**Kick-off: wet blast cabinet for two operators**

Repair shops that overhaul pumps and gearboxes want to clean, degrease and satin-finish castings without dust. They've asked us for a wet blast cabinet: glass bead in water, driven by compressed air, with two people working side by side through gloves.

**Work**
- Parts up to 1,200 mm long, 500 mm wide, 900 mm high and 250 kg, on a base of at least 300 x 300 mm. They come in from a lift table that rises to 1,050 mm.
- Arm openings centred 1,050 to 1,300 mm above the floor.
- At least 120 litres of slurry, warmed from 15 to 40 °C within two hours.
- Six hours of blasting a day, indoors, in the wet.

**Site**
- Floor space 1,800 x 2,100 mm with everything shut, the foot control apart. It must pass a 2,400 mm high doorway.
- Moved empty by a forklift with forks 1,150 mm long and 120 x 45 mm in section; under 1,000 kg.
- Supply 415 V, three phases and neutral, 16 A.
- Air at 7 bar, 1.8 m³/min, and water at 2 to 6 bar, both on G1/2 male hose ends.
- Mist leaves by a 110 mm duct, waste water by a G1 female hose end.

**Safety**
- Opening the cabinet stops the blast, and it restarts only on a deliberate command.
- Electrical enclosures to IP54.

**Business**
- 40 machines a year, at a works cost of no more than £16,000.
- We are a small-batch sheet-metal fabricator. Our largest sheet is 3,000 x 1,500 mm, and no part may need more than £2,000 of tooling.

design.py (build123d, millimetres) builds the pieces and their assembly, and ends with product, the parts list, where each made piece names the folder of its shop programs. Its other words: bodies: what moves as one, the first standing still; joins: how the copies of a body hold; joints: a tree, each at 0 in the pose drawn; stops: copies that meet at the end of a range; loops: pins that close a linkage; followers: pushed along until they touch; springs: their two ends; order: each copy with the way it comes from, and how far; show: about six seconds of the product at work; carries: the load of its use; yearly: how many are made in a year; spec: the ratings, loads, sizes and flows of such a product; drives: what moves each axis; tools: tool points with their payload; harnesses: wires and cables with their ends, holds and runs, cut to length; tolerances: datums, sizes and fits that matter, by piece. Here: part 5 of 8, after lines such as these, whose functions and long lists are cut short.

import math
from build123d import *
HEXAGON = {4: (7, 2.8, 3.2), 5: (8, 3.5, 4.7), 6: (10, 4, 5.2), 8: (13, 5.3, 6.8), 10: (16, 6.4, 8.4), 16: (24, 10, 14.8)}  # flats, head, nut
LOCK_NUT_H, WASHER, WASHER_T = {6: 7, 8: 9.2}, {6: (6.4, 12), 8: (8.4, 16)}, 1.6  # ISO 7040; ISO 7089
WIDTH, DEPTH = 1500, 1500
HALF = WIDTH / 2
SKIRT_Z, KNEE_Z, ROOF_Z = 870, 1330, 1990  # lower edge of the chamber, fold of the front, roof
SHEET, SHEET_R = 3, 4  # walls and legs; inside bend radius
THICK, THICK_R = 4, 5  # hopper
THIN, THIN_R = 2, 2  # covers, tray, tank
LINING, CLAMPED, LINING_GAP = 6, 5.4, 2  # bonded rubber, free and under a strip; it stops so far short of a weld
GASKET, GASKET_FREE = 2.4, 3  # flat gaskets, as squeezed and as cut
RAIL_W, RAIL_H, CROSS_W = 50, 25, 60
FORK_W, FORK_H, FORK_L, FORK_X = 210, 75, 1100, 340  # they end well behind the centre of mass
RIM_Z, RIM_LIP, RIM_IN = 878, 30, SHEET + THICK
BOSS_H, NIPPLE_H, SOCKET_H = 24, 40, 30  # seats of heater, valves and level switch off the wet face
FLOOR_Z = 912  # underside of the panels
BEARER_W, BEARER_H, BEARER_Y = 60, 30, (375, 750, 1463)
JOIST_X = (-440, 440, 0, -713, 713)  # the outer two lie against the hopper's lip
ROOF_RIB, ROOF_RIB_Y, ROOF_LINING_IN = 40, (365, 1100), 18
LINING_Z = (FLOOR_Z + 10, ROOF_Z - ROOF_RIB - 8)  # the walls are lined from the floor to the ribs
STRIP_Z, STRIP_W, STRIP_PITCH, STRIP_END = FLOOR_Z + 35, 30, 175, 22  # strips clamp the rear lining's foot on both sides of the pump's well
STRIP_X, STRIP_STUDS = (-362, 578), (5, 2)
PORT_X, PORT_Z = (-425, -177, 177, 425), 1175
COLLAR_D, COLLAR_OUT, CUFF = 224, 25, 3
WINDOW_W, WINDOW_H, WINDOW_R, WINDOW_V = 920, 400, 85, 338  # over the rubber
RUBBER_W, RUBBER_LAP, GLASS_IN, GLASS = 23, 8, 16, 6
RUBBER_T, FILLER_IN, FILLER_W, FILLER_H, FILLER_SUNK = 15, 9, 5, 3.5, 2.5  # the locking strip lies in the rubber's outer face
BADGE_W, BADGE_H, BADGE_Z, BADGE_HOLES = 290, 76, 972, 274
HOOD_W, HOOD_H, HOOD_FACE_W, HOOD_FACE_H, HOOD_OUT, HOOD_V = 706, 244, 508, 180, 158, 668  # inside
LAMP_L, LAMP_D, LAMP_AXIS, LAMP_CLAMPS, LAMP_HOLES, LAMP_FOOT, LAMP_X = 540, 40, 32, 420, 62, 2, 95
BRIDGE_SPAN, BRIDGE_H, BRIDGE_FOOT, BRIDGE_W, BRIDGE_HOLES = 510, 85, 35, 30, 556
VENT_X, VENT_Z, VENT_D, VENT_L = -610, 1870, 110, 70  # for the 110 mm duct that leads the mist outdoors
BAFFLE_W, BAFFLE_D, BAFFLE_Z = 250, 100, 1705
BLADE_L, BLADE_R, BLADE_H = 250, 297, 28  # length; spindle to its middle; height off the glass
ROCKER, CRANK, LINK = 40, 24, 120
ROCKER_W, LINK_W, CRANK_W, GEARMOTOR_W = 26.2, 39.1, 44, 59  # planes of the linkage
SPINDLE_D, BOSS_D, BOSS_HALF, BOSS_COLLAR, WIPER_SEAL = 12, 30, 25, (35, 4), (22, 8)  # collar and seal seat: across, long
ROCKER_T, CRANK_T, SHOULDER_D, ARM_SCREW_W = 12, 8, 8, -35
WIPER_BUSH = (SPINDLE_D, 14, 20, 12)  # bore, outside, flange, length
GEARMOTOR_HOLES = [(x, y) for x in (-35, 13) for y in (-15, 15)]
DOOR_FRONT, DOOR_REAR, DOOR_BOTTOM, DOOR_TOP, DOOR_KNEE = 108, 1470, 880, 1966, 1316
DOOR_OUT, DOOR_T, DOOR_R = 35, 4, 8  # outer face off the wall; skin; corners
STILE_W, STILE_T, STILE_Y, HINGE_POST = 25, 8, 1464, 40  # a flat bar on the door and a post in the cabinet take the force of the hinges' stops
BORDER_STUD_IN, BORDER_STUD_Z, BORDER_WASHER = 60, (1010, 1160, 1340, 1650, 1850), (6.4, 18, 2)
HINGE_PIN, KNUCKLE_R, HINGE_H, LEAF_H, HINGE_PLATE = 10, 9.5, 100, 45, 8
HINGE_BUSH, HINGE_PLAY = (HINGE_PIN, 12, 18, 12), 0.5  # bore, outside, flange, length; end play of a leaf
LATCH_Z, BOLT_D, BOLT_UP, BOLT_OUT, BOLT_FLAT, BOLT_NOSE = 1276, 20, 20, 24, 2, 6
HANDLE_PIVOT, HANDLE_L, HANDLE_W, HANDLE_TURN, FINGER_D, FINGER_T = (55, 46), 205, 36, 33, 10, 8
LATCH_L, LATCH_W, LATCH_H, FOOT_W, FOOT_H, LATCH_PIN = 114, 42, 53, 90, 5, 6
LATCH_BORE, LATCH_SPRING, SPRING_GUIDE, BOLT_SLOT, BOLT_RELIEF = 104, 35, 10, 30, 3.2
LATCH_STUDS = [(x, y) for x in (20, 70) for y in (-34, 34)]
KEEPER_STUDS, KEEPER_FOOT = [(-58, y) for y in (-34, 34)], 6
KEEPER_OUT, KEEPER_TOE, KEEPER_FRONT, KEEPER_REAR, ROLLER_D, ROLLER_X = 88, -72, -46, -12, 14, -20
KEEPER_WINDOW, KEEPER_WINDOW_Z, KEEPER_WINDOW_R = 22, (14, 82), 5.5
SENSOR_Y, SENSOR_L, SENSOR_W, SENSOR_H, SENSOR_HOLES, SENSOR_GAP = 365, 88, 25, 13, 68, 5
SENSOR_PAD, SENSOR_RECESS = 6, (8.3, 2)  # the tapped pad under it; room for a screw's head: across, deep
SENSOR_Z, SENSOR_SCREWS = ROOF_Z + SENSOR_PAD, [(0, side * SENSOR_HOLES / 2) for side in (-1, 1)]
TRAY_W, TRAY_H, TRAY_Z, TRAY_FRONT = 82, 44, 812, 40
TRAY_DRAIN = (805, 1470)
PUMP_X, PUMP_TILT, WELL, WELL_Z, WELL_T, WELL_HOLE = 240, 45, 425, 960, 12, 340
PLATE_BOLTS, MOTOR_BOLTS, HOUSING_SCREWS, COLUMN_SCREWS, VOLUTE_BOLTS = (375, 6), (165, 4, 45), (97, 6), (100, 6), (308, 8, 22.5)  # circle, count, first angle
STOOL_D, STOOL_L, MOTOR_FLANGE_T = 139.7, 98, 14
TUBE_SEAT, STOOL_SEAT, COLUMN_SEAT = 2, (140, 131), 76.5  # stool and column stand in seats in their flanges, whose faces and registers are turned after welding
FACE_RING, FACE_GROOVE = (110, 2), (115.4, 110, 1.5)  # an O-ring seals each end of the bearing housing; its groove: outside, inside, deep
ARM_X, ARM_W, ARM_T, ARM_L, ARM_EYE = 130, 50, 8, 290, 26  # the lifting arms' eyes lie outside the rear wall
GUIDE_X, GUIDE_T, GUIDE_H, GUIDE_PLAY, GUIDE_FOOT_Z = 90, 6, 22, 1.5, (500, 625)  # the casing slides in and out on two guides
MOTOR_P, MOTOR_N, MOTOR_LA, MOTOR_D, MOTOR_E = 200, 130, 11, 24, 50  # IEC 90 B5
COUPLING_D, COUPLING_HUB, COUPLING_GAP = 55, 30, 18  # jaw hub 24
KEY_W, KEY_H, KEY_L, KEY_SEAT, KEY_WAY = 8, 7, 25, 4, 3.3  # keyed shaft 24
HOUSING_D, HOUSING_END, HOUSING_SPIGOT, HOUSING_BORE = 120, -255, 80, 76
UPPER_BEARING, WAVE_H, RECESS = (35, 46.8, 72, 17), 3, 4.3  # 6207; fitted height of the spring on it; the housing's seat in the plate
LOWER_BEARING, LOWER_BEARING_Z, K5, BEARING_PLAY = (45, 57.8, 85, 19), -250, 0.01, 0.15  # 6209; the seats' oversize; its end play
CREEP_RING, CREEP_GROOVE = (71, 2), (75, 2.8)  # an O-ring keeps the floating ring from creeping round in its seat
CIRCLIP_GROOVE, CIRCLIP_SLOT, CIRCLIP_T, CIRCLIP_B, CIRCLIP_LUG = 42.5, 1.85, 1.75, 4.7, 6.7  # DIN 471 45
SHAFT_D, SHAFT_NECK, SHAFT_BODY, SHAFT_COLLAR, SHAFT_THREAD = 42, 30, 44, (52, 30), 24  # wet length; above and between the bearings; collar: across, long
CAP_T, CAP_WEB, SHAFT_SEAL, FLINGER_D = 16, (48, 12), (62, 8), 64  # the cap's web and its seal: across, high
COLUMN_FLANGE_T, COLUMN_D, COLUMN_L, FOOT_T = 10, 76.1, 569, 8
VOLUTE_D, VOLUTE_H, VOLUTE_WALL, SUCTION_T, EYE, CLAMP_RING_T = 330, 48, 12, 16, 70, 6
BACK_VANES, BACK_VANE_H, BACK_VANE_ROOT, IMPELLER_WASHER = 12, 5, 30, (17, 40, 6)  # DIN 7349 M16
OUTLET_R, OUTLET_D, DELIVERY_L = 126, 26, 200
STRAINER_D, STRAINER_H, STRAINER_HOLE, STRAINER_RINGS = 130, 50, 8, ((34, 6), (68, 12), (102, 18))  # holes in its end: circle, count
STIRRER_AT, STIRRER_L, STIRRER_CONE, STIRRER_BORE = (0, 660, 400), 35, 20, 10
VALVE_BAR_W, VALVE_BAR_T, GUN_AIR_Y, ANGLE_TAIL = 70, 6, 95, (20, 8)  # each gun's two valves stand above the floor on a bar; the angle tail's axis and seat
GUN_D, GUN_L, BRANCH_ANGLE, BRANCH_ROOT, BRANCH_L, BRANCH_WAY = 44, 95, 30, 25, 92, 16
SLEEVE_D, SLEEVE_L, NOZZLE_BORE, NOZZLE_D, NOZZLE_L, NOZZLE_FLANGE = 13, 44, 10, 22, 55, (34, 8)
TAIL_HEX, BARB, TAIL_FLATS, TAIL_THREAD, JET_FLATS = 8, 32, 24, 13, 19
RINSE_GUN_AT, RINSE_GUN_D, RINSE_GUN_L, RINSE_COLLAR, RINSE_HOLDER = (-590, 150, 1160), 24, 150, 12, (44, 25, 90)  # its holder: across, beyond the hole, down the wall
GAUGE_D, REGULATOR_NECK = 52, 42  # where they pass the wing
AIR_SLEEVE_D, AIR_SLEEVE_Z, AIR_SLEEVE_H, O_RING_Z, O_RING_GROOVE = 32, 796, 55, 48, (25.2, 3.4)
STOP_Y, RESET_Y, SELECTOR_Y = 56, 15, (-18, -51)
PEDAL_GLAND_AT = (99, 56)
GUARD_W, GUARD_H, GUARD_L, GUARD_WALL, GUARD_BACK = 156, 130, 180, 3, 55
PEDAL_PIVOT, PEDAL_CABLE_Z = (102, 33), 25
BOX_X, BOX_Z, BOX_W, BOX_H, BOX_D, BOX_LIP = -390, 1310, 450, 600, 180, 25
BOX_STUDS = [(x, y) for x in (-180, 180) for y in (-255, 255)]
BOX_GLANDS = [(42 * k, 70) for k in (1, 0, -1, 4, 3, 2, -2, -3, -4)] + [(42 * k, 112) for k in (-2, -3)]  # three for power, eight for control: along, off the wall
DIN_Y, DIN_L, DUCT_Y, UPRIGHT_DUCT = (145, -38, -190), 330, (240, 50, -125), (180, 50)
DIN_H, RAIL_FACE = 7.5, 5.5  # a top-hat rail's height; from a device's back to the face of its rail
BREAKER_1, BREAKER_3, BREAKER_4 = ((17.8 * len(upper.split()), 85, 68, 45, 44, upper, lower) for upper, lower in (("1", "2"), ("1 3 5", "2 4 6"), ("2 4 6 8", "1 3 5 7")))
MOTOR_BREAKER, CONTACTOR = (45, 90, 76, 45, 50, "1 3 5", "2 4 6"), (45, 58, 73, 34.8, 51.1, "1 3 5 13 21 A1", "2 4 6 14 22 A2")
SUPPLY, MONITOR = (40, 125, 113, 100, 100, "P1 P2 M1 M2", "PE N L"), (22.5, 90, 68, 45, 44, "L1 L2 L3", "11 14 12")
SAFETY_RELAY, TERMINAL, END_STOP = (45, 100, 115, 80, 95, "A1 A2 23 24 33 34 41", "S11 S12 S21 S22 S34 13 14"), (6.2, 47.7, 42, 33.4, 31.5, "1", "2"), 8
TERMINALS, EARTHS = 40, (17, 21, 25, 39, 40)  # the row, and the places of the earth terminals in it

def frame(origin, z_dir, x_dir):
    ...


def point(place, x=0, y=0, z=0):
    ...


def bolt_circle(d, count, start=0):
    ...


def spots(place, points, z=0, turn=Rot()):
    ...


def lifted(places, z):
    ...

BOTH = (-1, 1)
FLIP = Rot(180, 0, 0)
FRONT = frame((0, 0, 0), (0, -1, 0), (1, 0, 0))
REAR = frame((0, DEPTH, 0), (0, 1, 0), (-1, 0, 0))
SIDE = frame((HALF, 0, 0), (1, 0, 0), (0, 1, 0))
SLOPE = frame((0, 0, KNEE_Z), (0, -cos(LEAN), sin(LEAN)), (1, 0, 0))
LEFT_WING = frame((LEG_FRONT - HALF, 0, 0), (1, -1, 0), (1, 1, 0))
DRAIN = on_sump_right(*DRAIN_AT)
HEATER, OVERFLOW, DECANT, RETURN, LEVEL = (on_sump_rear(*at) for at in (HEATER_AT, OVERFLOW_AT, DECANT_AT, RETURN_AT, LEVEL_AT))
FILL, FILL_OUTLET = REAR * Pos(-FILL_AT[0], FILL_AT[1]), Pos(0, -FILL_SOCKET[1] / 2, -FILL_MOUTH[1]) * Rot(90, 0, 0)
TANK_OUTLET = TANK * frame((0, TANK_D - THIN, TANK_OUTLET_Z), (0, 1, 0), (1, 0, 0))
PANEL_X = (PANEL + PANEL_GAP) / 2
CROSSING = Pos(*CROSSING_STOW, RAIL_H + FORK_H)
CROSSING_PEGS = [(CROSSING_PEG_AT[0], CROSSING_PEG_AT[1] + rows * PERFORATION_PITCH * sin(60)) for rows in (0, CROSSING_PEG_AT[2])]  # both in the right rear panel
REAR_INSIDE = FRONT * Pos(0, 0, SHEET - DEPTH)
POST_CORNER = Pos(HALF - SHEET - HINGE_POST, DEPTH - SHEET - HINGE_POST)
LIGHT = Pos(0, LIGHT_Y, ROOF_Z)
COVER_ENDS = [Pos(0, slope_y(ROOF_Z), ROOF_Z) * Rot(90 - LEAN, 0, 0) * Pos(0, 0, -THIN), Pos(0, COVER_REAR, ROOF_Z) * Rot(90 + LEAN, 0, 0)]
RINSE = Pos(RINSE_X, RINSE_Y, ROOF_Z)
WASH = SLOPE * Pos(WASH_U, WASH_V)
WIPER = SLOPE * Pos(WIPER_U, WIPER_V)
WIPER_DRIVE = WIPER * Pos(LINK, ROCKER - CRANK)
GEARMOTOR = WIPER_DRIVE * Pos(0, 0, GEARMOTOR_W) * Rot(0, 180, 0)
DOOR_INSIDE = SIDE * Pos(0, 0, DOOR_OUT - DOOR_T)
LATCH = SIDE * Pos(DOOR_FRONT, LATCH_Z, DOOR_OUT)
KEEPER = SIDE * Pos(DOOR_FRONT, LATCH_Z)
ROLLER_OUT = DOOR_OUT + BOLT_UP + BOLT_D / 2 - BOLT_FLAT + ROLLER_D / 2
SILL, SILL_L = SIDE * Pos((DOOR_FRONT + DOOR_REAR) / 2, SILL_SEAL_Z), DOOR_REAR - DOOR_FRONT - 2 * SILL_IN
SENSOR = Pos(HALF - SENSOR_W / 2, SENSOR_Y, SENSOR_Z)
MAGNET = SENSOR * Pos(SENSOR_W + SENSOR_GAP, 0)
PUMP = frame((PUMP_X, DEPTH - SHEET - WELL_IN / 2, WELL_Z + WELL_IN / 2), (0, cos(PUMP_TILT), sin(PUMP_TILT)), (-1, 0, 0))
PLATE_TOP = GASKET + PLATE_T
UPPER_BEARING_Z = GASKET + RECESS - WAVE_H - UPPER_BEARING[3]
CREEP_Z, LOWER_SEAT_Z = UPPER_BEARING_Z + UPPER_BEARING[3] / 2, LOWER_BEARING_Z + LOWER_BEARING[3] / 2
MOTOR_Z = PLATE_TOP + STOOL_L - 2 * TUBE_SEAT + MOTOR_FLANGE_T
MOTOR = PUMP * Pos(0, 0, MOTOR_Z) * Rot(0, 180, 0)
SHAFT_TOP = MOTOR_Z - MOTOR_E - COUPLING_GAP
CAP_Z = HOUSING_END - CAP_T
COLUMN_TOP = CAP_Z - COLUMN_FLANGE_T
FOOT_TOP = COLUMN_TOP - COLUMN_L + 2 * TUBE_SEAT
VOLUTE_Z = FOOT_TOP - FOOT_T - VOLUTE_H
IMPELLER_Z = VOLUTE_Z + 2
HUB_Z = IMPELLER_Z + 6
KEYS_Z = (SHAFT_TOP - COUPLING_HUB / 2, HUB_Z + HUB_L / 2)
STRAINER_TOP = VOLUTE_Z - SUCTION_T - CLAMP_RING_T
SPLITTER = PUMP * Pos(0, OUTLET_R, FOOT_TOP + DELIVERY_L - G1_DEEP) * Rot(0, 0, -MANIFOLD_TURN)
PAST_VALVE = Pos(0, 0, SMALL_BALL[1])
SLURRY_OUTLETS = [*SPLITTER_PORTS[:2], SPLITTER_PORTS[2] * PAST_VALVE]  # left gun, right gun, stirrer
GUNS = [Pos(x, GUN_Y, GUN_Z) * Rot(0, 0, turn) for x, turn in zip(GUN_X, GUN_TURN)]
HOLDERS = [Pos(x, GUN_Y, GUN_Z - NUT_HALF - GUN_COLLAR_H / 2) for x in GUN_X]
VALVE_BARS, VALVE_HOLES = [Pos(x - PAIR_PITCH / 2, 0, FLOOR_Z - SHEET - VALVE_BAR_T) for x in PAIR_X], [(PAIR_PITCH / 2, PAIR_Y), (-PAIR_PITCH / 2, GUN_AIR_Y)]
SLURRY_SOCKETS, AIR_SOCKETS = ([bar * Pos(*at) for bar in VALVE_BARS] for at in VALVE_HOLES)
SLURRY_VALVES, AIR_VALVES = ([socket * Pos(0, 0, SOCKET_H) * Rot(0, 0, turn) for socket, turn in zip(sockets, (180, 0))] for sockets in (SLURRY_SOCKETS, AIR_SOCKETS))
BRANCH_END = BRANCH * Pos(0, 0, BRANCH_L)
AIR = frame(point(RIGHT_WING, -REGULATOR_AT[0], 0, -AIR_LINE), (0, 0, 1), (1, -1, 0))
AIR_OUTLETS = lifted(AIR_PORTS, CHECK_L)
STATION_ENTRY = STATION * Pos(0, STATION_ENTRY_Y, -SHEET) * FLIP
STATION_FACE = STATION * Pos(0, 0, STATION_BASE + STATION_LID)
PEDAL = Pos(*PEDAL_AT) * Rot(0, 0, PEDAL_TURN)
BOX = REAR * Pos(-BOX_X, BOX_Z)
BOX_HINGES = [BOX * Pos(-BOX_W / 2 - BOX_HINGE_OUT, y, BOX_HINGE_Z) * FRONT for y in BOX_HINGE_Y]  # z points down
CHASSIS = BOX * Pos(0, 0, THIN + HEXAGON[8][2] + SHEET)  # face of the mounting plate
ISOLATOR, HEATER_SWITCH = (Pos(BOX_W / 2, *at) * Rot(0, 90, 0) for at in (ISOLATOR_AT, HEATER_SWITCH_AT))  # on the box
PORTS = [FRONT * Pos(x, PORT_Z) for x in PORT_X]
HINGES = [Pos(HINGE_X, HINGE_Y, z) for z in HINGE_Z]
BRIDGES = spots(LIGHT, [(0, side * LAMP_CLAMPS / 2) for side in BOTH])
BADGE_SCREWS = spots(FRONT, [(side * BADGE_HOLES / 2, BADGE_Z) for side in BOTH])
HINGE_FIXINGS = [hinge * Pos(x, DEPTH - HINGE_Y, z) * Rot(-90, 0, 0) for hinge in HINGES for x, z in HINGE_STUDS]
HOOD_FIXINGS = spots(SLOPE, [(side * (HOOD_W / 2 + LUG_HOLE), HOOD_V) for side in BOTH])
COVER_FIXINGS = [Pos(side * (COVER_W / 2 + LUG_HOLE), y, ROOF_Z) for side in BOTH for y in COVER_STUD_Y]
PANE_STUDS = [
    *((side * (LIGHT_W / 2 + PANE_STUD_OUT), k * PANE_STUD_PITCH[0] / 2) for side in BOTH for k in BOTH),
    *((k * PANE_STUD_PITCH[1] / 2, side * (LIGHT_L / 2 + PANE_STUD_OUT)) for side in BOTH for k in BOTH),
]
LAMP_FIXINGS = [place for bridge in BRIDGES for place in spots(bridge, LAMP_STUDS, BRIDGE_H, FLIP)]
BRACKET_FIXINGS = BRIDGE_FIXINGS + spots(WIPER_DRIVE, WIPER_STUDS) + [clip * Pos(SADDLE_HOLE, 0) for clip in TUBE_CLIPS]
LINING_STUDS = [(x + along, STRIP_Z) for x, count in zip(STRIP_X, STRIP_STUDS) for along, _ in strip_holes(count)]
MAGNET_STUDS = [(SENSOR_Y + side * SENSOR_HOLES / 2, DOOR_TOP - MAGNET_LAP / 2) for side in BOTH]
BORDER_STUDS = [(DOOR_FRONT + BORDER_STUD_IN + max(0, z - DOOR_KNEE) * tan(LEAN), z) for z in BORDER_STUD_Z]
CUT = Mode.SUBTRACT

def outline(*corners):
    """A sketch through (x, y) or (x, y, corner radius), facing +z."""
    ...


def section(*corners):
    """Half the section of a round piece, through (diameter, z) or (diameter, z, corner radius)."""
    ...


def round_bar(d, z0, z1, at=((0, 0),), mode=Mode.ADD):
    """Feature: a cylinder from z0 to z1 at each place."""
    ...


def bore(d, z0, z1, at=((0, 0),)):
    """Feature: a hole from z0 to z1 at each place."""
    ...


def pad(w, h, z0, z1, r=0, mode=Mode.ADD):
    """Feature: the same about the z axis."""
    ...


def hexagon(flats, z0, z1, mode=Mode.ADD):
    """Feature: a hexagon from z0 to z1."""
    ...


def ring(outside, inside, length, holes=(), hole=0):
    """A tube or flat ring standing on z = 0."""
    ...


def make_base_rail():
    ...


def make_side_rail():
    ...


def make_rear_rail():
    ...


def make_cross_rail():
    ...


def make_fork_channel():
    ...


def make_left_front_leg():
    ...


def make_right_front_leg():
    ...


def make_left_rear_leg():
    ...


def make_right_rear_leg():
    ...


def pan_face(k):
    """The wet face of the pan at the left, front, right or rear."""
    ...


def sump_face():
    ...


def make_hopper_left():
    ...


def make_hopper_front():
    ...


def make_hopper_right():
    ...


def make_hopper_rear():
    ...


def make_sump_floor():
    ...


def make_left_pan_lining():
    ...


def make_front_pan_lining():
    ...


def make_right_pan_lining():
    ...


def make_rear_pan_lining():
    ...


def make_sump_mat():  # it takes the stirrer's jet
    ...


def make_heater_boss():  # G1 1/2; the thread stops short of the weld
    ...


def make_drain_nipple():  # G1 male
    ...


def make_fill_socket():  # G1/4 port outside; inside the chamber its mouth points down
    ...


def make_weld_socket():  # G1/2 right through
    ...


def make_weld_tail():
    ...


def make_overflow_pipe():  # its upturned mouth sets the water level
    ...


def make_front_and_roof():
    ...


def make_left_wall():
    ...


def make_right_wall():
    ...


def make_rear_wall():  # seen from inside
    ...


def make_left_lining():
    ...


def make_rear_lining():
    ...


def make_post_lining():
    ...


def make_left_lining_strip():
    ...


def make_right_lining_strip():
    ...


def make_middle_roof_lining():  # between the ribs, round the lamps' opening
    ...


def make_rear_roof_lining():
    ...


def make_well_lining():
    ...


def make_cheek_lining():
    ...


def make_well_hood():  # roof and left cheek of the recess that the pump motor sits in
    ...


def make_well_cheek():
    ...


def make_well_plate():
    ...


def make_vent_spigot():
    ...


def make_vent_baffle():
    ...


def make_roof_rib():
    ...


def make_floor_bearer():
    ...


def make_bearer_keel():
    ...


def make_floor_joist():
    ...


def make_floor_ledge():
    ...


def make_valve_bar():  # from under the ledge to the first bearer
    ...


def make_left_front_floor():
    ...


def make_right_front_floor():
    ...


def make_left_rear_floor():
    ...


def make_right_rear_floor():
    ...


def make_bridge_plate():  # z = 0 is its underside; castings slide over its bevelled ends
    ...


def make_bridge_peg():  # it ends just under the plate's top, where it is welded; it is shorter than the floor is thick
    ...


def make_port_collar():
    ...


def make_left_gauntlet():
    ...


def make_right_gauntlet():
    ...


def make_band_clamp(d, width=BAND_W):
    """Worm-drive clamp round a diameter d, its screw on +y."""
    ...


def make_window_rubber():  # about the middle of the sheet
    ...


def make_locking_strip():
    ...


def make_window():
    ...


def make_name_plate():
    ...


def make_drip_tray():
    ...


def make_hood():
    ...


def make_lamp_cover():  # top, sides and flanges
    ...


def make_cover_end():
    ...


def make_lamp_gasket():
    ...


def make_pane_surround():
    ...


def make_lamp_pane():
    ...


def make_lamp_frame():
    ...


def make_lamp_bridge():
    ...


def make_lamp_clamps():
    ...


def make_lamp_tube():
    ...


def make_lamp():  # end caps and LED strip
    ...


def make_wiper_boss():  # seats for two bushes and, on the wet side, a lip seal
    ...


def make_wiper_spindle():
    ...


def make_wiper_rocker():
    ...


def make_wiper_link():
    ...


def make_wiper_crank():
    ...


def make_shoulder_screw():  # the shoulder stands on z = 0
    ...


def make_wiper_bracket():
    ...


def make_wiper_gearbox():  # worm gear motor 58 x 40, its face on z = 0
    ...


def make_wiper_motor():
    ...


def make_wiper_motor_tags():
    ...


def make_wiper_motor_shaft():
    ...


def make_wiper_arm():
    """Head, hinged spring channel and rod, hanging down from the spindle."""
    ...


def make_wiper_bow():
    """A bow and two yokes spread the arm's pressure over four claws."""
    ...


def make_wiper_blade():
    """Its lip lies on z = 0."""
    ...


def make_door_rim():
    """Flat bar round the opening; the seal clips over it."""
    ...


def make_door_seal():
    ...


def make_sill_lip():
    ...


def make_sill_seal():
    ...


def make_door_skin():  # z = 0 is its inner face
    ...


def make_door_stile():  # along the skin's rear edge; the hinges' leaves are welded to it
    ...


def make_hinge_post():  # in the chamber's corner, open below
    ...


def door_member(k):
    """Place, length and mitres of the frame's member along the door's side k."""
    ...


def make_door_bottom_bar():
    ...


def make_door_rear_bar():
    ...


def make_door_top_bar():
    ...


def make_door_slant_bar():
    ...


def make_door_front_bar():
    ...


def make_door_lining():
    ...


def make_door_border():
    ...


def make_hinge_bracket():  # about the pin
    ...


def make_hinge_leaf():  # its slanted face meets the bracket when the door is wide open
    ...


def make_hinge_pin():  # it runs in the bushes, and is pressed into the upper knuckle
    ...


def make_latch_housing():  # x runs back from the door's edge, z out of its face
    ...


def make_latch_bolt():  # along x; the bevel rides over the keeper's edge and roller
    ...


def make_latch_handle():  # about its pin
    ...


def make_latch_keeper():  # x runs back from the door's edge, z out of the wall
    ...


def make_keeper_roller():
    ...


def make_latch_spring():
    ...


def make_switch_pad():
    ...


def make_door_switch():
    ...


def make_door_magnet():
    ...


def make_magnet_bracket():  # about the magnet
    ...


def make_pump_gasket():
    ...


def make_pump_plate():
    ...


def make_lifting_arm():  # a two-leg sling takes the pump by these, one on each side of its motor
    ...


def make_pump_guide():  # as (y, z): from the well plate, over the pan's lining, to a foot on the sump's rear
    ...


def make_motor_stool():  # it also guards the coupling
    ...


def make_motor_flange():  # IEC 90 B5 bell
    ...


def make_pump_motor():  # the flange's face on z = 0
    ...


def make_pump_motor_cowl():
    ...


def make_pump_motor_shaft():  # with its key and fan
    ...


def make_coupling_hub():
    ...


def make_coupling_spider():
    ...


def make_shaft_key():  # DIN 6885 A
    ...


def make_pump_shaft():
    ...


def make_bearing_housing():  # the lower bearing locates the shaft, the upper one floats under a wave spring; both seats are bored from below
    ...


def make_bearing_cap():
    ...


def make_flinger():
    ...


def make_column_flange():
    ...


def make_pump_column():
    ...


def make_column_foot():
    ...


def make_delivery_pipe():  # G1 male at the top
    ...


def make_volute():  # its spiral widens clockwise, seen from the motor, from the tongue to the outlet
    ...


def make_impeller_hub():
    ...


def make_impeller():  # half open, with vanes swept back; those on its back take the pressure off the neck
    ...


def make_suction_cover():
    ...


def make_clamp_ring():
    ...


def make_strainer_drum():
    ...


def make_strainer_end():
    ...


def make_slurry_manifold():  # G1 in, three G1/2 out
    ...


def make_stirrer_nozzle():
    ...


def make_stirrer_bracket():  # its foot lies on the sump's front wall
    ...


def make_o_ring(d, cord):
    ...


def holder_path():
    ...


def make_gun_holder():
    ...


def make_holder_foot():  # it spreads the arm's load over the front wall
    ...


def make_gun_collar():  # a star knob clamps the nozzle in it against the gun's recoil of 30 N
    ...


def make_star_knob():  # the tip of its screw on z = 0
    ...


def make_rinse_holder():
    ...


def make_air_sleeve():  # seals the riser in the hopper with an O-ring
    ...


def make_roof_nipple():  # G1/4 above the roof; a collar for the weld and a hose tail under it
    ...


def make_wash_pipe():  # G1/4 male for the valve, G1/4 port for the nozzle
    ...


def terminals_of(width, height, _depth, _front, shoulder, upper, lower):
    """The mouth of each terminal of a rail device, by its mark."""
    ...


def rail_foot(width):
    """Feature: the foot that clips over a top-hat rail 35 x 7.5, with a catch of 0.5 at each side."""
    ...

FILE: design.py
def make_rail_device(width, height, depth, front, shoulder, *marks):
    """A device on a top-hat rail that runs along x, with screw terminals at +y and -y."""
    mouths = terminals_of(width, height, depth, front, shoulder, *marks).values()
    d = min(8, 1.4 * width / len(mouths))
    with BuildPart() as case:
        pad(width, height, 0, RAIL_FACE + shoulder)
        pad(width, front, 0, RAIL_FACE + depth)
        rail_foot(width)
        bore(d, -8, 0, mouths)
        bore(d, RAIL_FACE + shoulder - 4, RAIL_FACE + shoulder, [tuple(point(mouth, z=-1 - d / 2))[:2] for mouth in mouths])  # over the screws
    return case.part


def make_breaker_toggle(width):  # switched on
    with BuildPart() as toggle:
        extrude(Plane.YZ * outline((-9, 0), (7, 0), (13, 9, 1.5), (8, 12, 1.5), (0, 4, 4)), width / 2 - 3, both=True)
    return toggle.part


def make_breaker_knob():
    with BuildPart() as knob:
        round_bar(28, 0, 3)
        pad(7, 26, 3, 14, 3)
    return knob.part


def make_end_stop():
    with BuildPart() as stop:
        pad(END_STOP, 44, 0, 35, 1)
        rail_foot(END_STOP)
    return stop.part


# ---------------------------------------------------------------- standard parts


def make_hex_bolt(d, length):
    with BuildPart() as bolt:
        hexagon(HEXAGON[d][0], 0, HEXAGON[d][1])
        round_bar(d, -length, 0)
    return bolt.part


def make_cap_screw(d, length):
    with BuildPart() as screw:
        revolve(section((0, -length), (d, -length), (d, 0), (1.5 * d + 1, 0), (1.5 * d + 1, d, 0.1 * d), (0, d)), Axis.Z)
        hexagon(math.ceil(0.75 * d), 0.45 * d, d, CUT)
    return screw.part


def make_button_screw(d, length):
    with BuildPart() as screw:
        revolve(section((0, -length), (d, -length), (d, 0), (1.9 * d, 0), (1.9 * d, 0.1 * d), (1.3 * d, 0.55 * d, 0.4 * d), (0, 0.55 * d)), Axis.Z)
        hexagon(0.62 * d, 0.15 * d, d, CUT)
    return screw.part


def make_set_screw(d, length):
    with BuildPart() as screw:
        round_bar(d, -length, 0)
        hexagon(d / 2, -d / 2, 0, CUT)
    return screw.part


def make_nut(d):
    with BuildPart() as nut:
        hexagon(HEXAGON[d][0], 0, HEXAGON[d][2])
        bore(d, 0, 2 * d)
    return nut.part


def make_lock_nut(d):  # with a nylon insert
    flats, _, high = HEXAGON[d]
    with BuildPart() as nut:
        add(make_nut(d))
        revolve(section((d, high), (0.94 * flats, high), (0.8 * flats, LOCK_NUT_H[d]), (d, LOCK_NUT_H[d])), Axis.Z)
    return nut.part


def make_dome_nut(d):
    crown = 0.95 * HEXAGON[d][0]
    with BuildPart() as nut:
        hexagon(HEXAGON[d][0], 0, 0.8 * d)
        revolve(section((0, 0), (crown, 0), (crown, 2 * d, crown / 2 - 0.25), (0, 2 * d)), Axis.Z)
        bore(d, 0, 1.2 * d)
    return nut.part


def make_stud(d, length):
    with BuildPart() as stud:
        round_bar(d, 0, length)
        chamfer(stud.edges().group_by(Axis.Z)[-1], 0.6)
    return stud.part


def make_dowel(d, length):
    with BuildPart() as pin:
        round_bar(d, 0, length)
    return pin.part


def make_washer(inside, outside, thickness):
    return ring(outside, inside, thickness)


def make_flanged_bush(inside, outside, flange, length):  # its flange, 1 thick, lies on z = 0
    with BuildPart() as bush:
        revolve(section((inside, 1 - length), (outside, 1 - length), (outside, 0), (flange, 0), (flange, 1), (inside, 1)), Axis.Z)
    return bush.part


def make_lip_seal(shaft, outside, width):  # its open side on z = 0
    with BuildPart() as seal:
        revolve(section((shaft - 0.4, 0), (shaft + 3, 0), (shaft + 3, width - 2), (outside - 3, width - 2), (outside - 3, 0), (outside, 0), (outside, width), (shaft + 1, width)), Axis.Z)
    return seal.part


def make_gauge_ring():  # M52 x 1
    return ring(GAUGE_D + 8, GAUGE_D, 8)


def make_wave_spring():
    return ring(UPPER_BEARING[2] - 0.6, 62, WAVE_H)


def make_inner_ring(shaft, land, _outside, width):
    return ring(land, shaft, width)


def make_outer_ring(_shaft, land, outside, width):
    return ring(outside, land + 0.6, width)


def make_circlip():  # it thins toward its lugs
    seat = CIRCLIP_GROOVE / 2
    with BuildPart() as clip:
        with BuildSketch():
            with Locations((0, 0.2 * CIRCLIP_B)):
                Circle(seat + 0.8 * CIRCLIP_B)
            with Locations((0, -seat)):
                RectangleRounded(16, 2 * CIRCLIP_LUG - 1, 2)
                Rectangle(5, 2 * CIRCLIP_LUG, mode=CUT)
            Circle(seat, mode=CUT)
            with Locations(*[(side * 5.2, -seat - CIRCLIP_LUG / 2) for side in BOTH]):
                Circle(1.25, mode=CUT)
        extrude(amount=CIRCLIP_T)
    return clip.part


# ---------------------------------------------------------------- assembly


def copies(piece, places):
    return [place * piece for place in places]


def row(k, *devices):
    """Places on rail k: an end stop, the devices side by side, an end stop."""
    widths = [END_STOP, *(device[0] for device in devices), END_STOP]
    return [CHASSIS * Pos(sum(widths) / 2 - sum(widths[:n]) - width / 2, DIN_Y[k], DIN_H - RAIL_FACE) for n, width in enumerate(widths)]


RAILS = [Pos(0, DEPTH / 2) * Rot(0, 0, turn) * Pos(0, -HALF) for turn in (0, 90, 270, 180)]  # front, right, left, rear
HUBS = [PUMP * Pos(0, 0, SHAFT_TOP - COUPLING_HUB), MOTOR * Pos(0, 0, MOTOR_E - COUPLING_HUB)]
LAMPS = spots(LIGHT, [(side * LAMP_X, 0) for side in BOTH], BRIDGE_H, Rot(0, 0, 90) * FLIP)
GLANDS = [BOX * Pos(x, -BOX_H / 2, out) * Rot(90, 0, 0) for x, out in BOX_GLANDS]
PEDAL_GLAND = LEFT_WING * Pos(*PEDAL_GLAND_AT)
PEDAL_ENTRY = PEDAL * Pos(0, GUARD_L, PEDAL_CABLE_Z) * Rot(-90, 0, 0)
UNIT_GLANDS = [PEDAL_GLAND, PEDAL_ENTRY, STATION_ENTRY]
LEVEL_SOCKET = LEVEL * Pos(0, 0, THICK - VALVE_BAR_T)
TRAY_TAILS = [Pos(*TRAY_DRAIN, TRAY_Z) * FLIP, RETURN * Pos(0, 0, THICK)]
SLURRY_TAILS = SLURRY_OUTLETS + [gun * BRANCH_END for gun in GUNS] + [socket * FLIP for socket in SLURRY_SOCKETS] + [valve * PAST_VALVE for valve in SLURRY_VALVES]
AIR_TAILS, ANGLE_TAILS = AIR_OUTLETS + [valve * PAST_VALVE for valve in AIR_VALVES], [socket * FLIP for socket in AIR_SOCKETS]
SELECTORS = [*(STATION_FACE * Pos(0, y) for y in SELECTOR_Y), BOX * HEATER_SWITCH]  # light, pump, heater
JETS = [gun * Pos(0, 0, GUN_L) for gun in GUNS]
SUMP_VALVES = [place * Pos(0, 0, NIPPLE_H) * Rot(0, 0, 90) for place in (DRAIN, DECANT)]
SQUEEZED = Pos(0, 0, (GASKET - GASKET_FREE) / 2)
ON_BARB = Pos(0, 0, TAIL_HEX + 6)
PANE_TOP = 2 * GASKET + GLASS
TOP_DEVICES, MIDDLE_DEVICES, BOTTOM_DEVICES = [BREAKER_4, MOTOR_BREAKER, BREAKER_3, BREAKER_1, BREAKER_1, SUPPLY], [SAFETY_RELAY, MONITOR, *[CONTACTOR] * 3], [TERMINAL] * TERMINALS
TOP, MIDDLE, BOTTOM = (row(k, *devices) for k, devices in enumerate((TOP_DEVICES, MIDDLE_DEVICES, BOTTOM_DEVICES)))
THROUGH = [n for n in range(1, TERMINALS + 1) if n not in EARTHS]

if __name__ == "__main__":
    stud6, nut5, nut6, nut8 = make_stud(6, 15), make_nut(5), make_nut(6), make_nut(8)
    assembly = Compound(children=[
        RAILS[0] * make_base_rail(),  # Base rail-1
        *copies(make_side_rail(), RAILS[1:3]),  # Side rail
        RAILS[3] * make_rear_rail(),  # Rear rail-1
        Pos(0, FORK_L - CROSS_W) * make_cross_rail(),  # Cross rail-1
        *copies(make_fork_channel(), [Pos(side * FORK_X, 0, RAIL_H) for side in BOTH]),  # Fork channel
        Pos(-HALF, 0) * make_left_front_leg(),  # Left front leg-1
        Pos(HALF, 0) * make_right_front_leg(),  # Right front leg-1
        Pos(-HALF, DEPTH) * make_left_rear_leg(),  # Left rear leg-1

        Pos(HALF, DEPTH) * make_right_rear_leg(),  # Right rear leg-1
        Pos() * make_hopper_left(),  # Hopper left-1
        Pos() * make_hopper_front(),  # Hopper front-1
        Pos() * make_hopper_right(),  # Hopper right-1
        Pos() * make_hopper_rear(),  # Hopper rear-1
        Pos() * make_sump_floor(),  # Sump floor-1
        HEATER * make_heater_boss(),  # Heater boss-1
        *copies(make_drain_nipple(), [DRAIN, DECANT, TANK_OUTLET * Pos(0, 0, THIN - THICK)]),  # Drain nipple
        FILL * make_fill_socket(),  # Fill socket-1
        *copies(make_weld_socket(), [*SLURRY_SOCKETS, *AIR_SOCKETS, LEVEL_SOCKET]),  # Weld socket
        *copies(make_weld_tail(), TRAY_TAILS),  # Weld tail
        Pos() * make_overflow_pipe(),  # Overflow pipe-1
        AIR * Pos(0, 0, AIR_SLEEVE_Z) * make_air_sleeve(),  # Air sleeve-1
        Pos(*STIRRER_AT) * make_stirrer_bracket(),  # Stirrer bracket-1
        Pos(*STIRRER_AT) * make_stirrer_nozzle(),  # Stirrer nozzle-1
        Pos() * make_front_and_roof(),  # Front and roof-1
        SIDE * Pos(0, 0, -WIDTH) * make_left_wall(),  # Left wall-1
        SIDE * Pos(0, 0, -SHEET) * make_right_wall(),  # Right wall-1
        FRONT * Pos(0, 0, -DEPTH) * make_rear_wall(),  # Rear wall-1
        frame((HALF - SHEET, DEPTH - SHEET, (ROOF_Z - SHEET + LINING_Z[0]) / 2), (0, -1, 0), (0, 0, 1)) * make_hinge_post(),  # Hinge post-1
        Pos(PUMP_X, DEPTH - SHEET, WELL_Z) * make_well_hood(),  # Well hood-1
        SIDE * Pos(DEPTH - SHEET, WELL_Z, PUMP_X + WELL / 2 - HALF) * make_well_cheek(),  # Well cheek-1
        PUMP * make_well_plate(),  # Well plate-1
        *copies(make_pump_guide(), [SIDE * Pos(0, 0, PUMP_X + side * GUIDE_X - HALF) for side in BOTH]),  # Pump guide
        REAR * Pos(-VENT_X, VENT_Z, -SHEET) * make_vent_spigot(),  # Vent spigot-1
        Pos(VENT_X, DEPTH - SHEET, BAFFLE_Z) * make_vent_baffle(),  # Vent baffle-1
        *copies(make_roof_rib(), [Pos(0, y - ROOF_RIB / 2, ROOF_Z - SHEET - ROOF_RIB) for y in ROOF_RIB_Y]),  # Roof rib
        *copies(make_floor_bearer(), [Pos(0, y - BEARER_W / 2, FLOOR_Z - BEARER_H) for y in BEARER_Y]),  # Floor bearer
        *copies(make_bearer_keel(), [Pos(0, y, FLOOR_Z - BEARER_H) * FRONT for y in BEARER_Y[:2]]),  # Bearer keel
        *copies(make_floor_joist(), [Pos(x + BEARER_W / 2, sum(BEARER_Y[1:]) / 2, FLOOR_Z - BEARER_H) * Rot(0, 0, 90) for x in JOIST_X]),  # Floor joist
        Pos(0, RIM_IN, FLOOR_Z) * Rot(-90, 0, 0) * make_floor_ledge(),  # Floor ledge-1
        *copies(make_valve_bar(), VALVE_BARS),  # Valve bar
        *copies(make_port_collar(), [port * Pos(0, 0, -SHEET) for port in PORTS]),  # Port collar
        SIDE * Pos(0, 0, -SHEET) * make_door_rim(),  # Door rim-1
        SILL * make_sill_lip(),  # Sill lip-1
        Pos(HALF, 0, TRAY_Z) * make_drip_tray(),  # Drip tray-1
        *copies(make_gun_holder(), HOLDERS),  # Gun holder
        *copies(make_holder_foot(), [holder * Pos(holder_path() @ 0) * FRONT for holder in HOLDERS]),  # Holder foot
        *copies(make_gun_collar(), HOLDERS),  # Gun collar
        *copies(make_star_knob(), [holder * FRONT * Pos(0, 0, NOZZLE_D / 2) for holder in HOLDERS]),  # Gun clamp screw
        Pos(*RINSE_GUN_AT) * Pos(0, 0, -RINSE_COLLAR) * make_rinse_holder(),  # Rinse holder-1
        WIPER * make_wiper_boss(),  # Wiper boss-1
        WASH * make_wash_pipe(),  # Wash pipe-1
        RINSE * make_roof_nipple(),  # Roof nipple-1
        *copies(make_stud(8, 15), lifted(HOOD_FIXINGS + COVER_FIXINGS, -SHEET)),  # Cover stud
        *copies(make_stud(8, 25), lifted(HINGE_FIXINGS + spots(BOX, BOX_STUDS), -SHEET)),  # Long stud
        *copies(make_stud(6, 25), spots(LIGHT, PANE_STUDS, -SHEET)),  # Pane stud
        *copies(stud6, lifted(BRACKET_FIXINGS, -SHEET)),  # Bracket stud
        *copies(stud6, spots(KEEPER, KEEPER_STUDS, -SHEET) + spots(LATCH, LATCH_STUDS, -DOOR_T)),  # Door stud
        *copies(make_stud(6, 18), spots(DOOR_INSIDE, BORDER_STUDS, DOOR_T, FLIP)),  # Border stud

        SIDE * Pos(0, 0, SHEET - WIDTH) * make_left_lining(),  # Left lining-1
        REAR_INSIDE * make_rear_lining(),  # Rear lining-1
        *copies(make_post_lining(), [POST_CORNER * FRONT, POST_CORNER * SIDE * Pos(0, 0, -HALF - LINING)]),  # Post lining
        REAR_INSIDE * Pos(STRIP_X[0], STRIP_Z, CLAMPED) * make_left_lining_strip(),  # Left lining strip-1
        REAR_INSIDE * Pos(STRIP_X[1], STRIP_Z, CLAMPED) * make_right_lining_strip(),  # Right lining strip-1
        *copies(make_stud(6, 18), spots(REAR_INSIDE, LINING_STUDS, -SHEET)),  # Lining stud
        *copies(make_dome_nut(6), spots(REAR_INSIDE, LINING_STUDS, CLAMPED + SHEET)),  # Lining nut
        LIGHT * Pos(0, 0, -SHEET - LINING) * make_middle_roof_lining(),  # Middle roof lining-1
        Pos(0, 0, ROOF_Z - SHEET - LINING) * make_rear_roof_lining(),  # Rear roof lining-1
        PUMP * Pos(0, WELL / 2 + SHEET + LINING) * FRONT * make_well_lining(),  # Well lining-1
        *copies(make_cheek_lining(), [SIDE * Pos(DEPTH - SHEET, WELL_Z, PUMP_X - HALF + side * (WELL / 2 + SHEET + LINING / 2) - LINING / 2) for side in BOTH]),  # Cheek lining
        pan_face(0)[0] * make_left_pan_lining(),  # Left pan lining-1
        pan_face(1)[0] * make_front_pan_lining(),  # Front pan lining-1
        pan_face(2)[0] * make_right_pan_lining(),  # Right pan lining-1
        pan_face(3)[0] * make_rear_pan_lining(),  # Rear pan lining-1
        sump_face()[0] * make_sump_mat(),  # Sump mat-1
        Pos(-PANEL_X, DEPTH / 2 - PANEL_X, FLOOR_Z) * make_left_front_floor(),  # Left front floor-1
        Pos(PANEL_X, DEPTH / 2 - PANEL_X, FLOOR_Z) * make_right_front_floor(),  # Right front floor-1
        Pos(-PANEL_X, DEPTH / 2 + PANEL_X, FLOOR_Z) * make_left_rear_floor(),  # Left rear floor-1
        Pos(PANEL_X, DEPTH / 2 + PANEL_X, FLOOR_Z) * make_right_rear_floor(),  # Right rear floor-1
        CROSSING * make_bridge_plate(),  # Bridge plate-1
        *copies(make_bridge_peg(), spots(CROSSING, CROSSING_PEGS)),  # Bridge peg
        SLOPE * Pos(0, WINDOW_V, -SHEET / 2) * make_window_rubber(),  # Window rubber-1
        SLOPE * Pos(0, WINDOW_V, (RUBBER_T - SHEET) / 2 - FILLER_SUNK) * make_locking_strip(),  # Locking strip-1
        SLOPE * Pos(0, WINDOW_V, -(SHEET + GLASS) / 2) * make_window(),  # Window-1
        *copies(make_left_gauntlet(), [Pos(x, 0, PORT_Z) for x in PORT_X[::2]]),  # Left gauntlet
        *copies(make_right_gauntlet(), [Pos(x, 0, PORT_Z) for x in PORT_X[1::2]]),  # Right gauntlet
        *copies(make_band_clamp(COLLAR_D + 2 * CUFF), [port * Pos(0, 0, 8) for port in PORTS]),  # Gauntlet clamp
        FRONT * Pos(0, BADGE_Z) * make_name_plate(),  # Name plate-1
        *copies(make_button_screw(3, 5), lifted(BADGE_SCREWS, THIN)),  # Name plate screw

        *copies(make_lamp_gasket(), [LIGHT * SQUEEZED, LIGHT * Pos(0, 0, GASKET + GLASS) * SQUEEZED]),  # Lamp gasket
        LIGHT * Pos(0, 0, GASKET) * make_lamp_pane(),  # Lamp pane-1
        LIGHT * Pos(0, 0, GASKET) * make_pane_surround(),  # Pane surround-1
        LIGHT * Pos(0, 0, PANE_TOP) * make_lamp_frame(),  # Lamp frame-1
        *copies(make_lock_nut(6), spots(LIGHT, PANE_STUDS, PANE_TOP + SHEET)),  # Pane nut
        *copies(make_lamp_bridge(), BRIDGES),  # Lamp bridge
        *copies(make_lamp(), LAMPS),  # Lamp
        *copies(make_lamp_tube(), LAMPS),  # Lamp tube
        *copies(make_lamp_clamps(), LAMPS),  # Lamp clamps
        *copies(make_stud(5, 12), lifted(LAMP_FIXINGS, -SHEET)),  # Lamp stud
        *copies(nut5, lifted(LAMP_FIXINGS, LAMP_FOOT)),  # Lamp nut
        *copies(nut6, lifted(BRACKET_FIXINGS, SHEET)),  # Bracket nut
        Pos(0, 0, ROOF_Z) * make_lamp_cover(),  # Lamp cover-1
        *copies(make_cover_end(), COVER_ENDS),  # Cover end
        SLOPE * Pos(0, HOOD_V) * make_hood(),  # Hood-1
        *copies(make_washer(*WASHER[8], WASHER_T), lifted(HOOD_FIXINGS + COVER_FIXINGS, THIN)),  # Cover washer
        *copies(make_dome_nut(8), lifted(HOOD_FIXINGS + COVER_FIXINGS, THIN + WASHER_T)),  # Cover nut
        *copies(make_flanged_bush(*WIPER_BUSH), [WIPER * Pos(0, 0, BOSS_HALF), WIPER * Pos(0, 0, WIPER_SEAL[1] - BOSS_HALF) * FLIP]),  # Wiper bush
        WIPER * Pos(0, 0, -BOSS_HALF) * make_lip_seal(SPINDLE_D, WIPER_SEAL[0], 7),  # Wiper seal-1
        WIPER * make_wiper_spindle(),  # Wiper spindle-1
        WIPER * Pos(0, 0, ROCKER_W) * make_wiper_rocker(),  # Wiper rocker-1
        WIPER * Pos(0, ROCKER, LINK_W) * Rot(0, 0, -90) * make_wiper_link(),  # Wiper link-1
        WIPER_DRIVE * Pos(0, 0, CRANK_W) * make_wiper_crank(),  # Wiper crank-1
        *copies(make_shoulder_screw(), [WIPER * Pos(0, ROCKER, ROCKER_W + ROCKER_T), WIPER_DRIVE * Pos(0, CRANK, CRANK_W) * FLIP, *(hinge * FLIP for hinge in BOX_HINGES)]),  # Shoulder screw
        WIPER_DRIVE * make_wiper_bracket(),  # Wiper bracket-1
        GEARMOTOR * make_wiper_gearbox(),  # Wiper gearbox-1
        GEARMOTOR * make_wiper_motor(),  # Wiper motor-1
        GEARMOTOR * make_wiper_motor_tags(),  # Wiper motor tags-1
        GEARMOTOR * Rot(0, 0, -90) * make_wiper_motor_shaft(),  # Wiper motor shaft-1
        *copies(make_button_screw(4, 8), spots(GEARMOTOR, GEARMOTOR_HOLES, SHEET)),  # Wiper motor screw
        WIPER * make_wiper_arm(),  # Wiper arm-1
        WIPER * Pos(0, -BLADE_R, -(SHEET + GLASS) / 2) * make_wiper_bow(),  # Wiper bow-1
        WIPER * Pos(0, -BLADE_R, -(SHEET + GLASS) / 2) * make_wiper_blade(),  # Wiper blade-1
        *copies(make_set_screw(5, 8), [place * Rot(90, 0, 0) for place in (WIPER * Pos(0, -13, ROCKER_W + ROCKER_T / 2), WIPER * Pos(0, -13, ARM_SCREW_W), WIPER_DRIVE * Pos(0, -11, CRANK_W + CRANK_T / 2))]),  # Wiper set screw

        SIDE * make_door_seal(),  # Door seal-1
        SILL * make_sill_seal(),  # Sill seal-1
        DOOR_INSIDE * make_door_skin(),  # Door skin-1
        Pos(HALF + DOOR_OUT, STILE_Y, DOOR_BOTTOM) * make_door_stile(),  # Door stile-1
        door_member(0)[0] * make_door_bottom_bar(),  # Door bottom bar-1
        door_member(1)[0] * make_door_rear_bar(),  # Door rear bar-1
        door_member(2)[0] * make_door_top_bar(),  # Door top bar-1
        door_member(3)[0] * make_door_slant_bar(),  # Door slant bar-1
        door_member(4)[0] * make_door_front_bar(),  # Door front bar-1
        DOOR_INSIDE * Pos(0, 0, -LINING) * make_door_lining(),  # Door lining-1
        DOOR_INSIDE * Pos(0, 0, -LINING) * make_door_border(),  # Door border-1
        *copies(make_hinge_bracket(), HINGES),  # Hinge bracket
        *copies(make_hinge_leaf(), HINGES),  # Hinge leaf
        *copies(make_flanged_bush(*HINGE_BUSH), [hinge * turn * Pos(0, 0, LEAF_H / 2) for turn in (Rot(), FLIP) for hinge in HINGES]),  # Hinge bush
        *copies(make_hinge_pin(), HINGES),  # Hinge pin
        *copies(make_lock_nut(8), lifted(HINGE_FIXINGS, HINGE_PLATE)),  # Hinge nut
        LATCH * make_latch_housing(),  # Latch housing-1
        LATCH * Pos(0, 0, BOLT_UP) * make_latch_bolt(),  # Latch bolt-1
        LATCH * Pos(LATCH_BORE - LATCH_SPRING, 0, BOLT_UP) * Rot(0, 90, 0) * make_latch_spring(),  # Latch spring-1
        LATCH * Pos(HANDLE_PIVOT[0], 0, HANDLE_PIVOT[1]) * make_latch_handle(),  # Latch handle-1
        KEEPER * make_latch_keeper(),  # Latch keeper-1
        KEEPER * Pos(ROLLER_X, (1 - KEEPER_WINDOW) / 2, ROLLER_OUT) * Rot(-90, 0, 0) * make_keeper_roller(),  # Keeper roller-1
        *copies(make_dowel(LATCH_PIN, 40), [place * Rot(-90, 0, 0) for place in (LATCH * Pos(HANDLE_PIVOT[0], -20, HANDLE_PIVOT[1]), KEEPER * Pos(ROLLER_X, -20, ROLLER_OUT))]),  # Latch pin
        *copies(make_dome_nut(6), spots(KEEPER, KEEPER_STUDS, KEEPER_FOOT) + spots(LATCH, LATCH_STUDS, FOOT_H) + spots(DOOR_INSIDE, BORDER_STUDS, -CLAMPED - BORDER_WASHER[2], FLIP)),  # Door nut
        *copies(make_washer(*BORDER_WASHER), spots(DOOR_INSIDE, BORDER_STUDS, -CLAMPED, FLIP)),  # Border washer
        SENSOR * make_door_switch(),  # Door switch-1
        SENSOR * make_switch_pad(),  # Switch pad-1
        *copies(make_button_screw(4, 16), spots(SENSOR, SENSOR_SCREWS, SENSOR_H - SENSOR_RECESS[1])),  # Door switch screw
        MAGNET * make_door_magnet(),  # Door magnet-1
        MAGNET * make_magnet_bracket(),  # Magnet bracket-1
        *copies(stud6, spots(DOOR_INSIDE, MAGNET_STUDS)),  # Magnet stud
        *copies(make_washer(*WASHER[6], WASHER_T), spots(DOOR_INSIDE, MAGNET_STUDS, DOOR_T + SHEET)),  # Magnet washer
        *copies(make_dome_nut(6), spots(DOOR_INSIDE, MAGNET_STUDS, DOOR_T + SHEET + WASHER_T)),  # Magnet nut
        *copies(make_button_screw(4, 12), spots(MAGNET, SENSOR_SCREWS, SENSOR_H + SHEET)),  # Magnet screw

        PUMP * SQUEEZED * make_pump_gasket(),  # Pump gasket-1
        PUMP * Pos(0, 0, GASKET) * make_pump_plate(),  # Pump plate-1
        *copies(make_lifting_arm(), [PUMP * frame((side * ARM_X, 0, PLATE_TOP), (1, 0, 0), (0, 1, 0)) for side in BOTH]),  # Lifting arm
        PUMP * Pos(0, 0, PLATE_TOP - TUBE_SEAT) * make_motor_stool(),  # Motor stool-1
        PUMP * Pos(0, 0, MOTOR_Z - MOTOR_FLANGE_T) * make_motor_flange(),  # Motor flange-1
        *copies(make_hex_bolt(10, 25), spots(PUMP, bolt_circle(*PLATE_BOLTS), PLATE_TOP) + spots(PUMP, bolt_circle(*MOTOR_BOLTS), MOTOR_Z + MOTOR_LA)),  # Flange bolt
        MOTOR * make_pump_motor(),  # Pump motor-1
        MOTOR * make_pump_motor_cowl(),  # Pump motor cowl-1
        MOTOR * make_pump_motor_shaft(),  # Pump motor shaft-1
        *copies(make_coupling_hub(), HUBS),  # Coupling hub
        *copies(make_set_screw(5, 8), [hub * Pos(0, MOTOR_D / 2 + KEY_H - KEY_SEAT + 8, COUPLING_HUB / 2) * Rot(-90, 0, 0) for hub in HUBS]),  # Coupling set screw
        PUMP * Pos(0, 0, SHAFT_TOP + 2) * make_coupling_spider(),  # Coupling spider-1
        PUMP * make_pump_shaft(),  # Pump shaft-1
        *copies(make_shaft_key(), [PUMP * Pos(0, MOTOR_D / 2 - KEY_SEAT, z) for z in KEYS_Z]),  # Shaft key
        PUMP * make_bearing_housing(),  # Bearing housing-1
        PUMP * Pos(0, 0, CREEP_Z) * make_o_ring(*CREEP_RING),  # Bearing O-ring-1
        *copies(make_o_ring(*FACE_RING), [PUMP * Pos(0, 0, z) for z in (GASKET + FACE_GROOVE[2] / 2, HOUSING_END - FACE_GROOVE[2] / 2)]),  # Housing O-ring
        *copies(make_cap_screw(8, 25), spots(PUMP, bolt_circle(*HOUSING_SCREWS), PLATE_TOP)),  # Housing screw
        PUMP * Pos(0, 0, UPPER_BEARING_Z) * make_inner_ring(*UPPER_BEARING),  # Upper bearing inner-1
        PUMP * Pos(0, 0, UPPER_BEARING_Z) * make_outer_ring(*UPPER_BEARING),  # Upper bearing outer-1
        PUMP * Pos(0, 0, LOWER_BEARING_Z) * make_inner_ring(*LOWER_BEARING),  # Lower bearing inner-1
        PUMP * Pos(0, 0, LOWER_BEARING_Z) * make_outer_ring(*LOWER_BEARING),  # Lower bearing outer-1
        PUMP * Pos(0, 0, GASKET + RECESS - WAVE_H) * make_wave_spring(),  # Wave spring-1
        PUMP * Pos(0, 0, LOWER_BEARING_Z - CIRCLIP_T) * make_circlip(),  # Circlip-1
        PUMP * Pos(0, 0, CAP_Z) * make_bearing_cap(),  # Bearing cap-1
        PUMP * Pos(0, 0, CAP_Z) * make_lip_seal(SHAFT_D, *SHAFT_SEAL),  # Shaft seal-1
        PUMP * Pos(0, 0, CAP_Z - 8) * make_flinger(),  # Flinger-1
        PUMP * Pos(0, 0, COLUMN_TOP) * make_column_flange(),  # Column flange-1
        *copies(make_cap_screw(6, 35), spots(PUMP, bolt_circle(*COLUMN_SCREWS), COLUMN_TOP, FLIP)),  # Column screw
        PUMP * Pos(0, 0, FOOT_TOP - TUBE_SEAT) * make_pump_column(),  # Pump column-1
        PUMP * Pos(0, 0, FOOT_TOP - FOOT_T) * make_column_foot(),  # Column foot-1
        PUMP * Pos(0, OUTLET_R, FOOT_TOP) * make_delivery_pipe(),  # Delivery pipe-1
        PUMP * Pos(0, 0, VOLUTE_Z) * make_volute(),  # Volute-1
        PUMP * Pos(0, 0, HUB_Z) * make_impeller_hub(),  # Impeller hub-1
        PUMP * Pos(0, 0, IMPELLER_Z) * make_impeller(),  # Impeller-1
        PUMP * Pos(0, 0, HUB_Z) * FLIP * make_washer(*IMPELLER_WASHER),  # Impeller washer-1
        PUMP * Pos(0, 0, HUB_Z - IMPELLER_WASHER[2]) * FLIP * make_dome_nut(16),  # Impeller nut-1
        PUMP * Pos(0, 0, VOLUTE_Z - SUCTION_T) * make_suction_cover(),  # Suction cover-1
        PUMP * Pos(0, 0, STRAINER_TOP) * make_clamp_ring(),  # Clamp ring-1
        PUMP * Pos(0, 0, STRAINER_TOP - STRAINER_H) * make_strainer_drum(),  # Strainer drum-1
        PUMP * Pos(0, 0, STRAINER_TOP - STRAINER_H - THIN) * make_strainer_end(),  # Strainer end-1
        *copies(make_hex_bolt(8, 90), spots(PUMP, bolt_circle(*VOLUTE_BOLTS), FOOT_TOP)),  # Volute bolt
        *copies(make_lock_nut(8), spots(PUMP, bolt_circle(*VOLUTE_BOLTS), STRAINER_TOP, FLIP)),  # Volute nut
        SPLITTER * make_slurry_manifold(),  # Slurry manifold-1
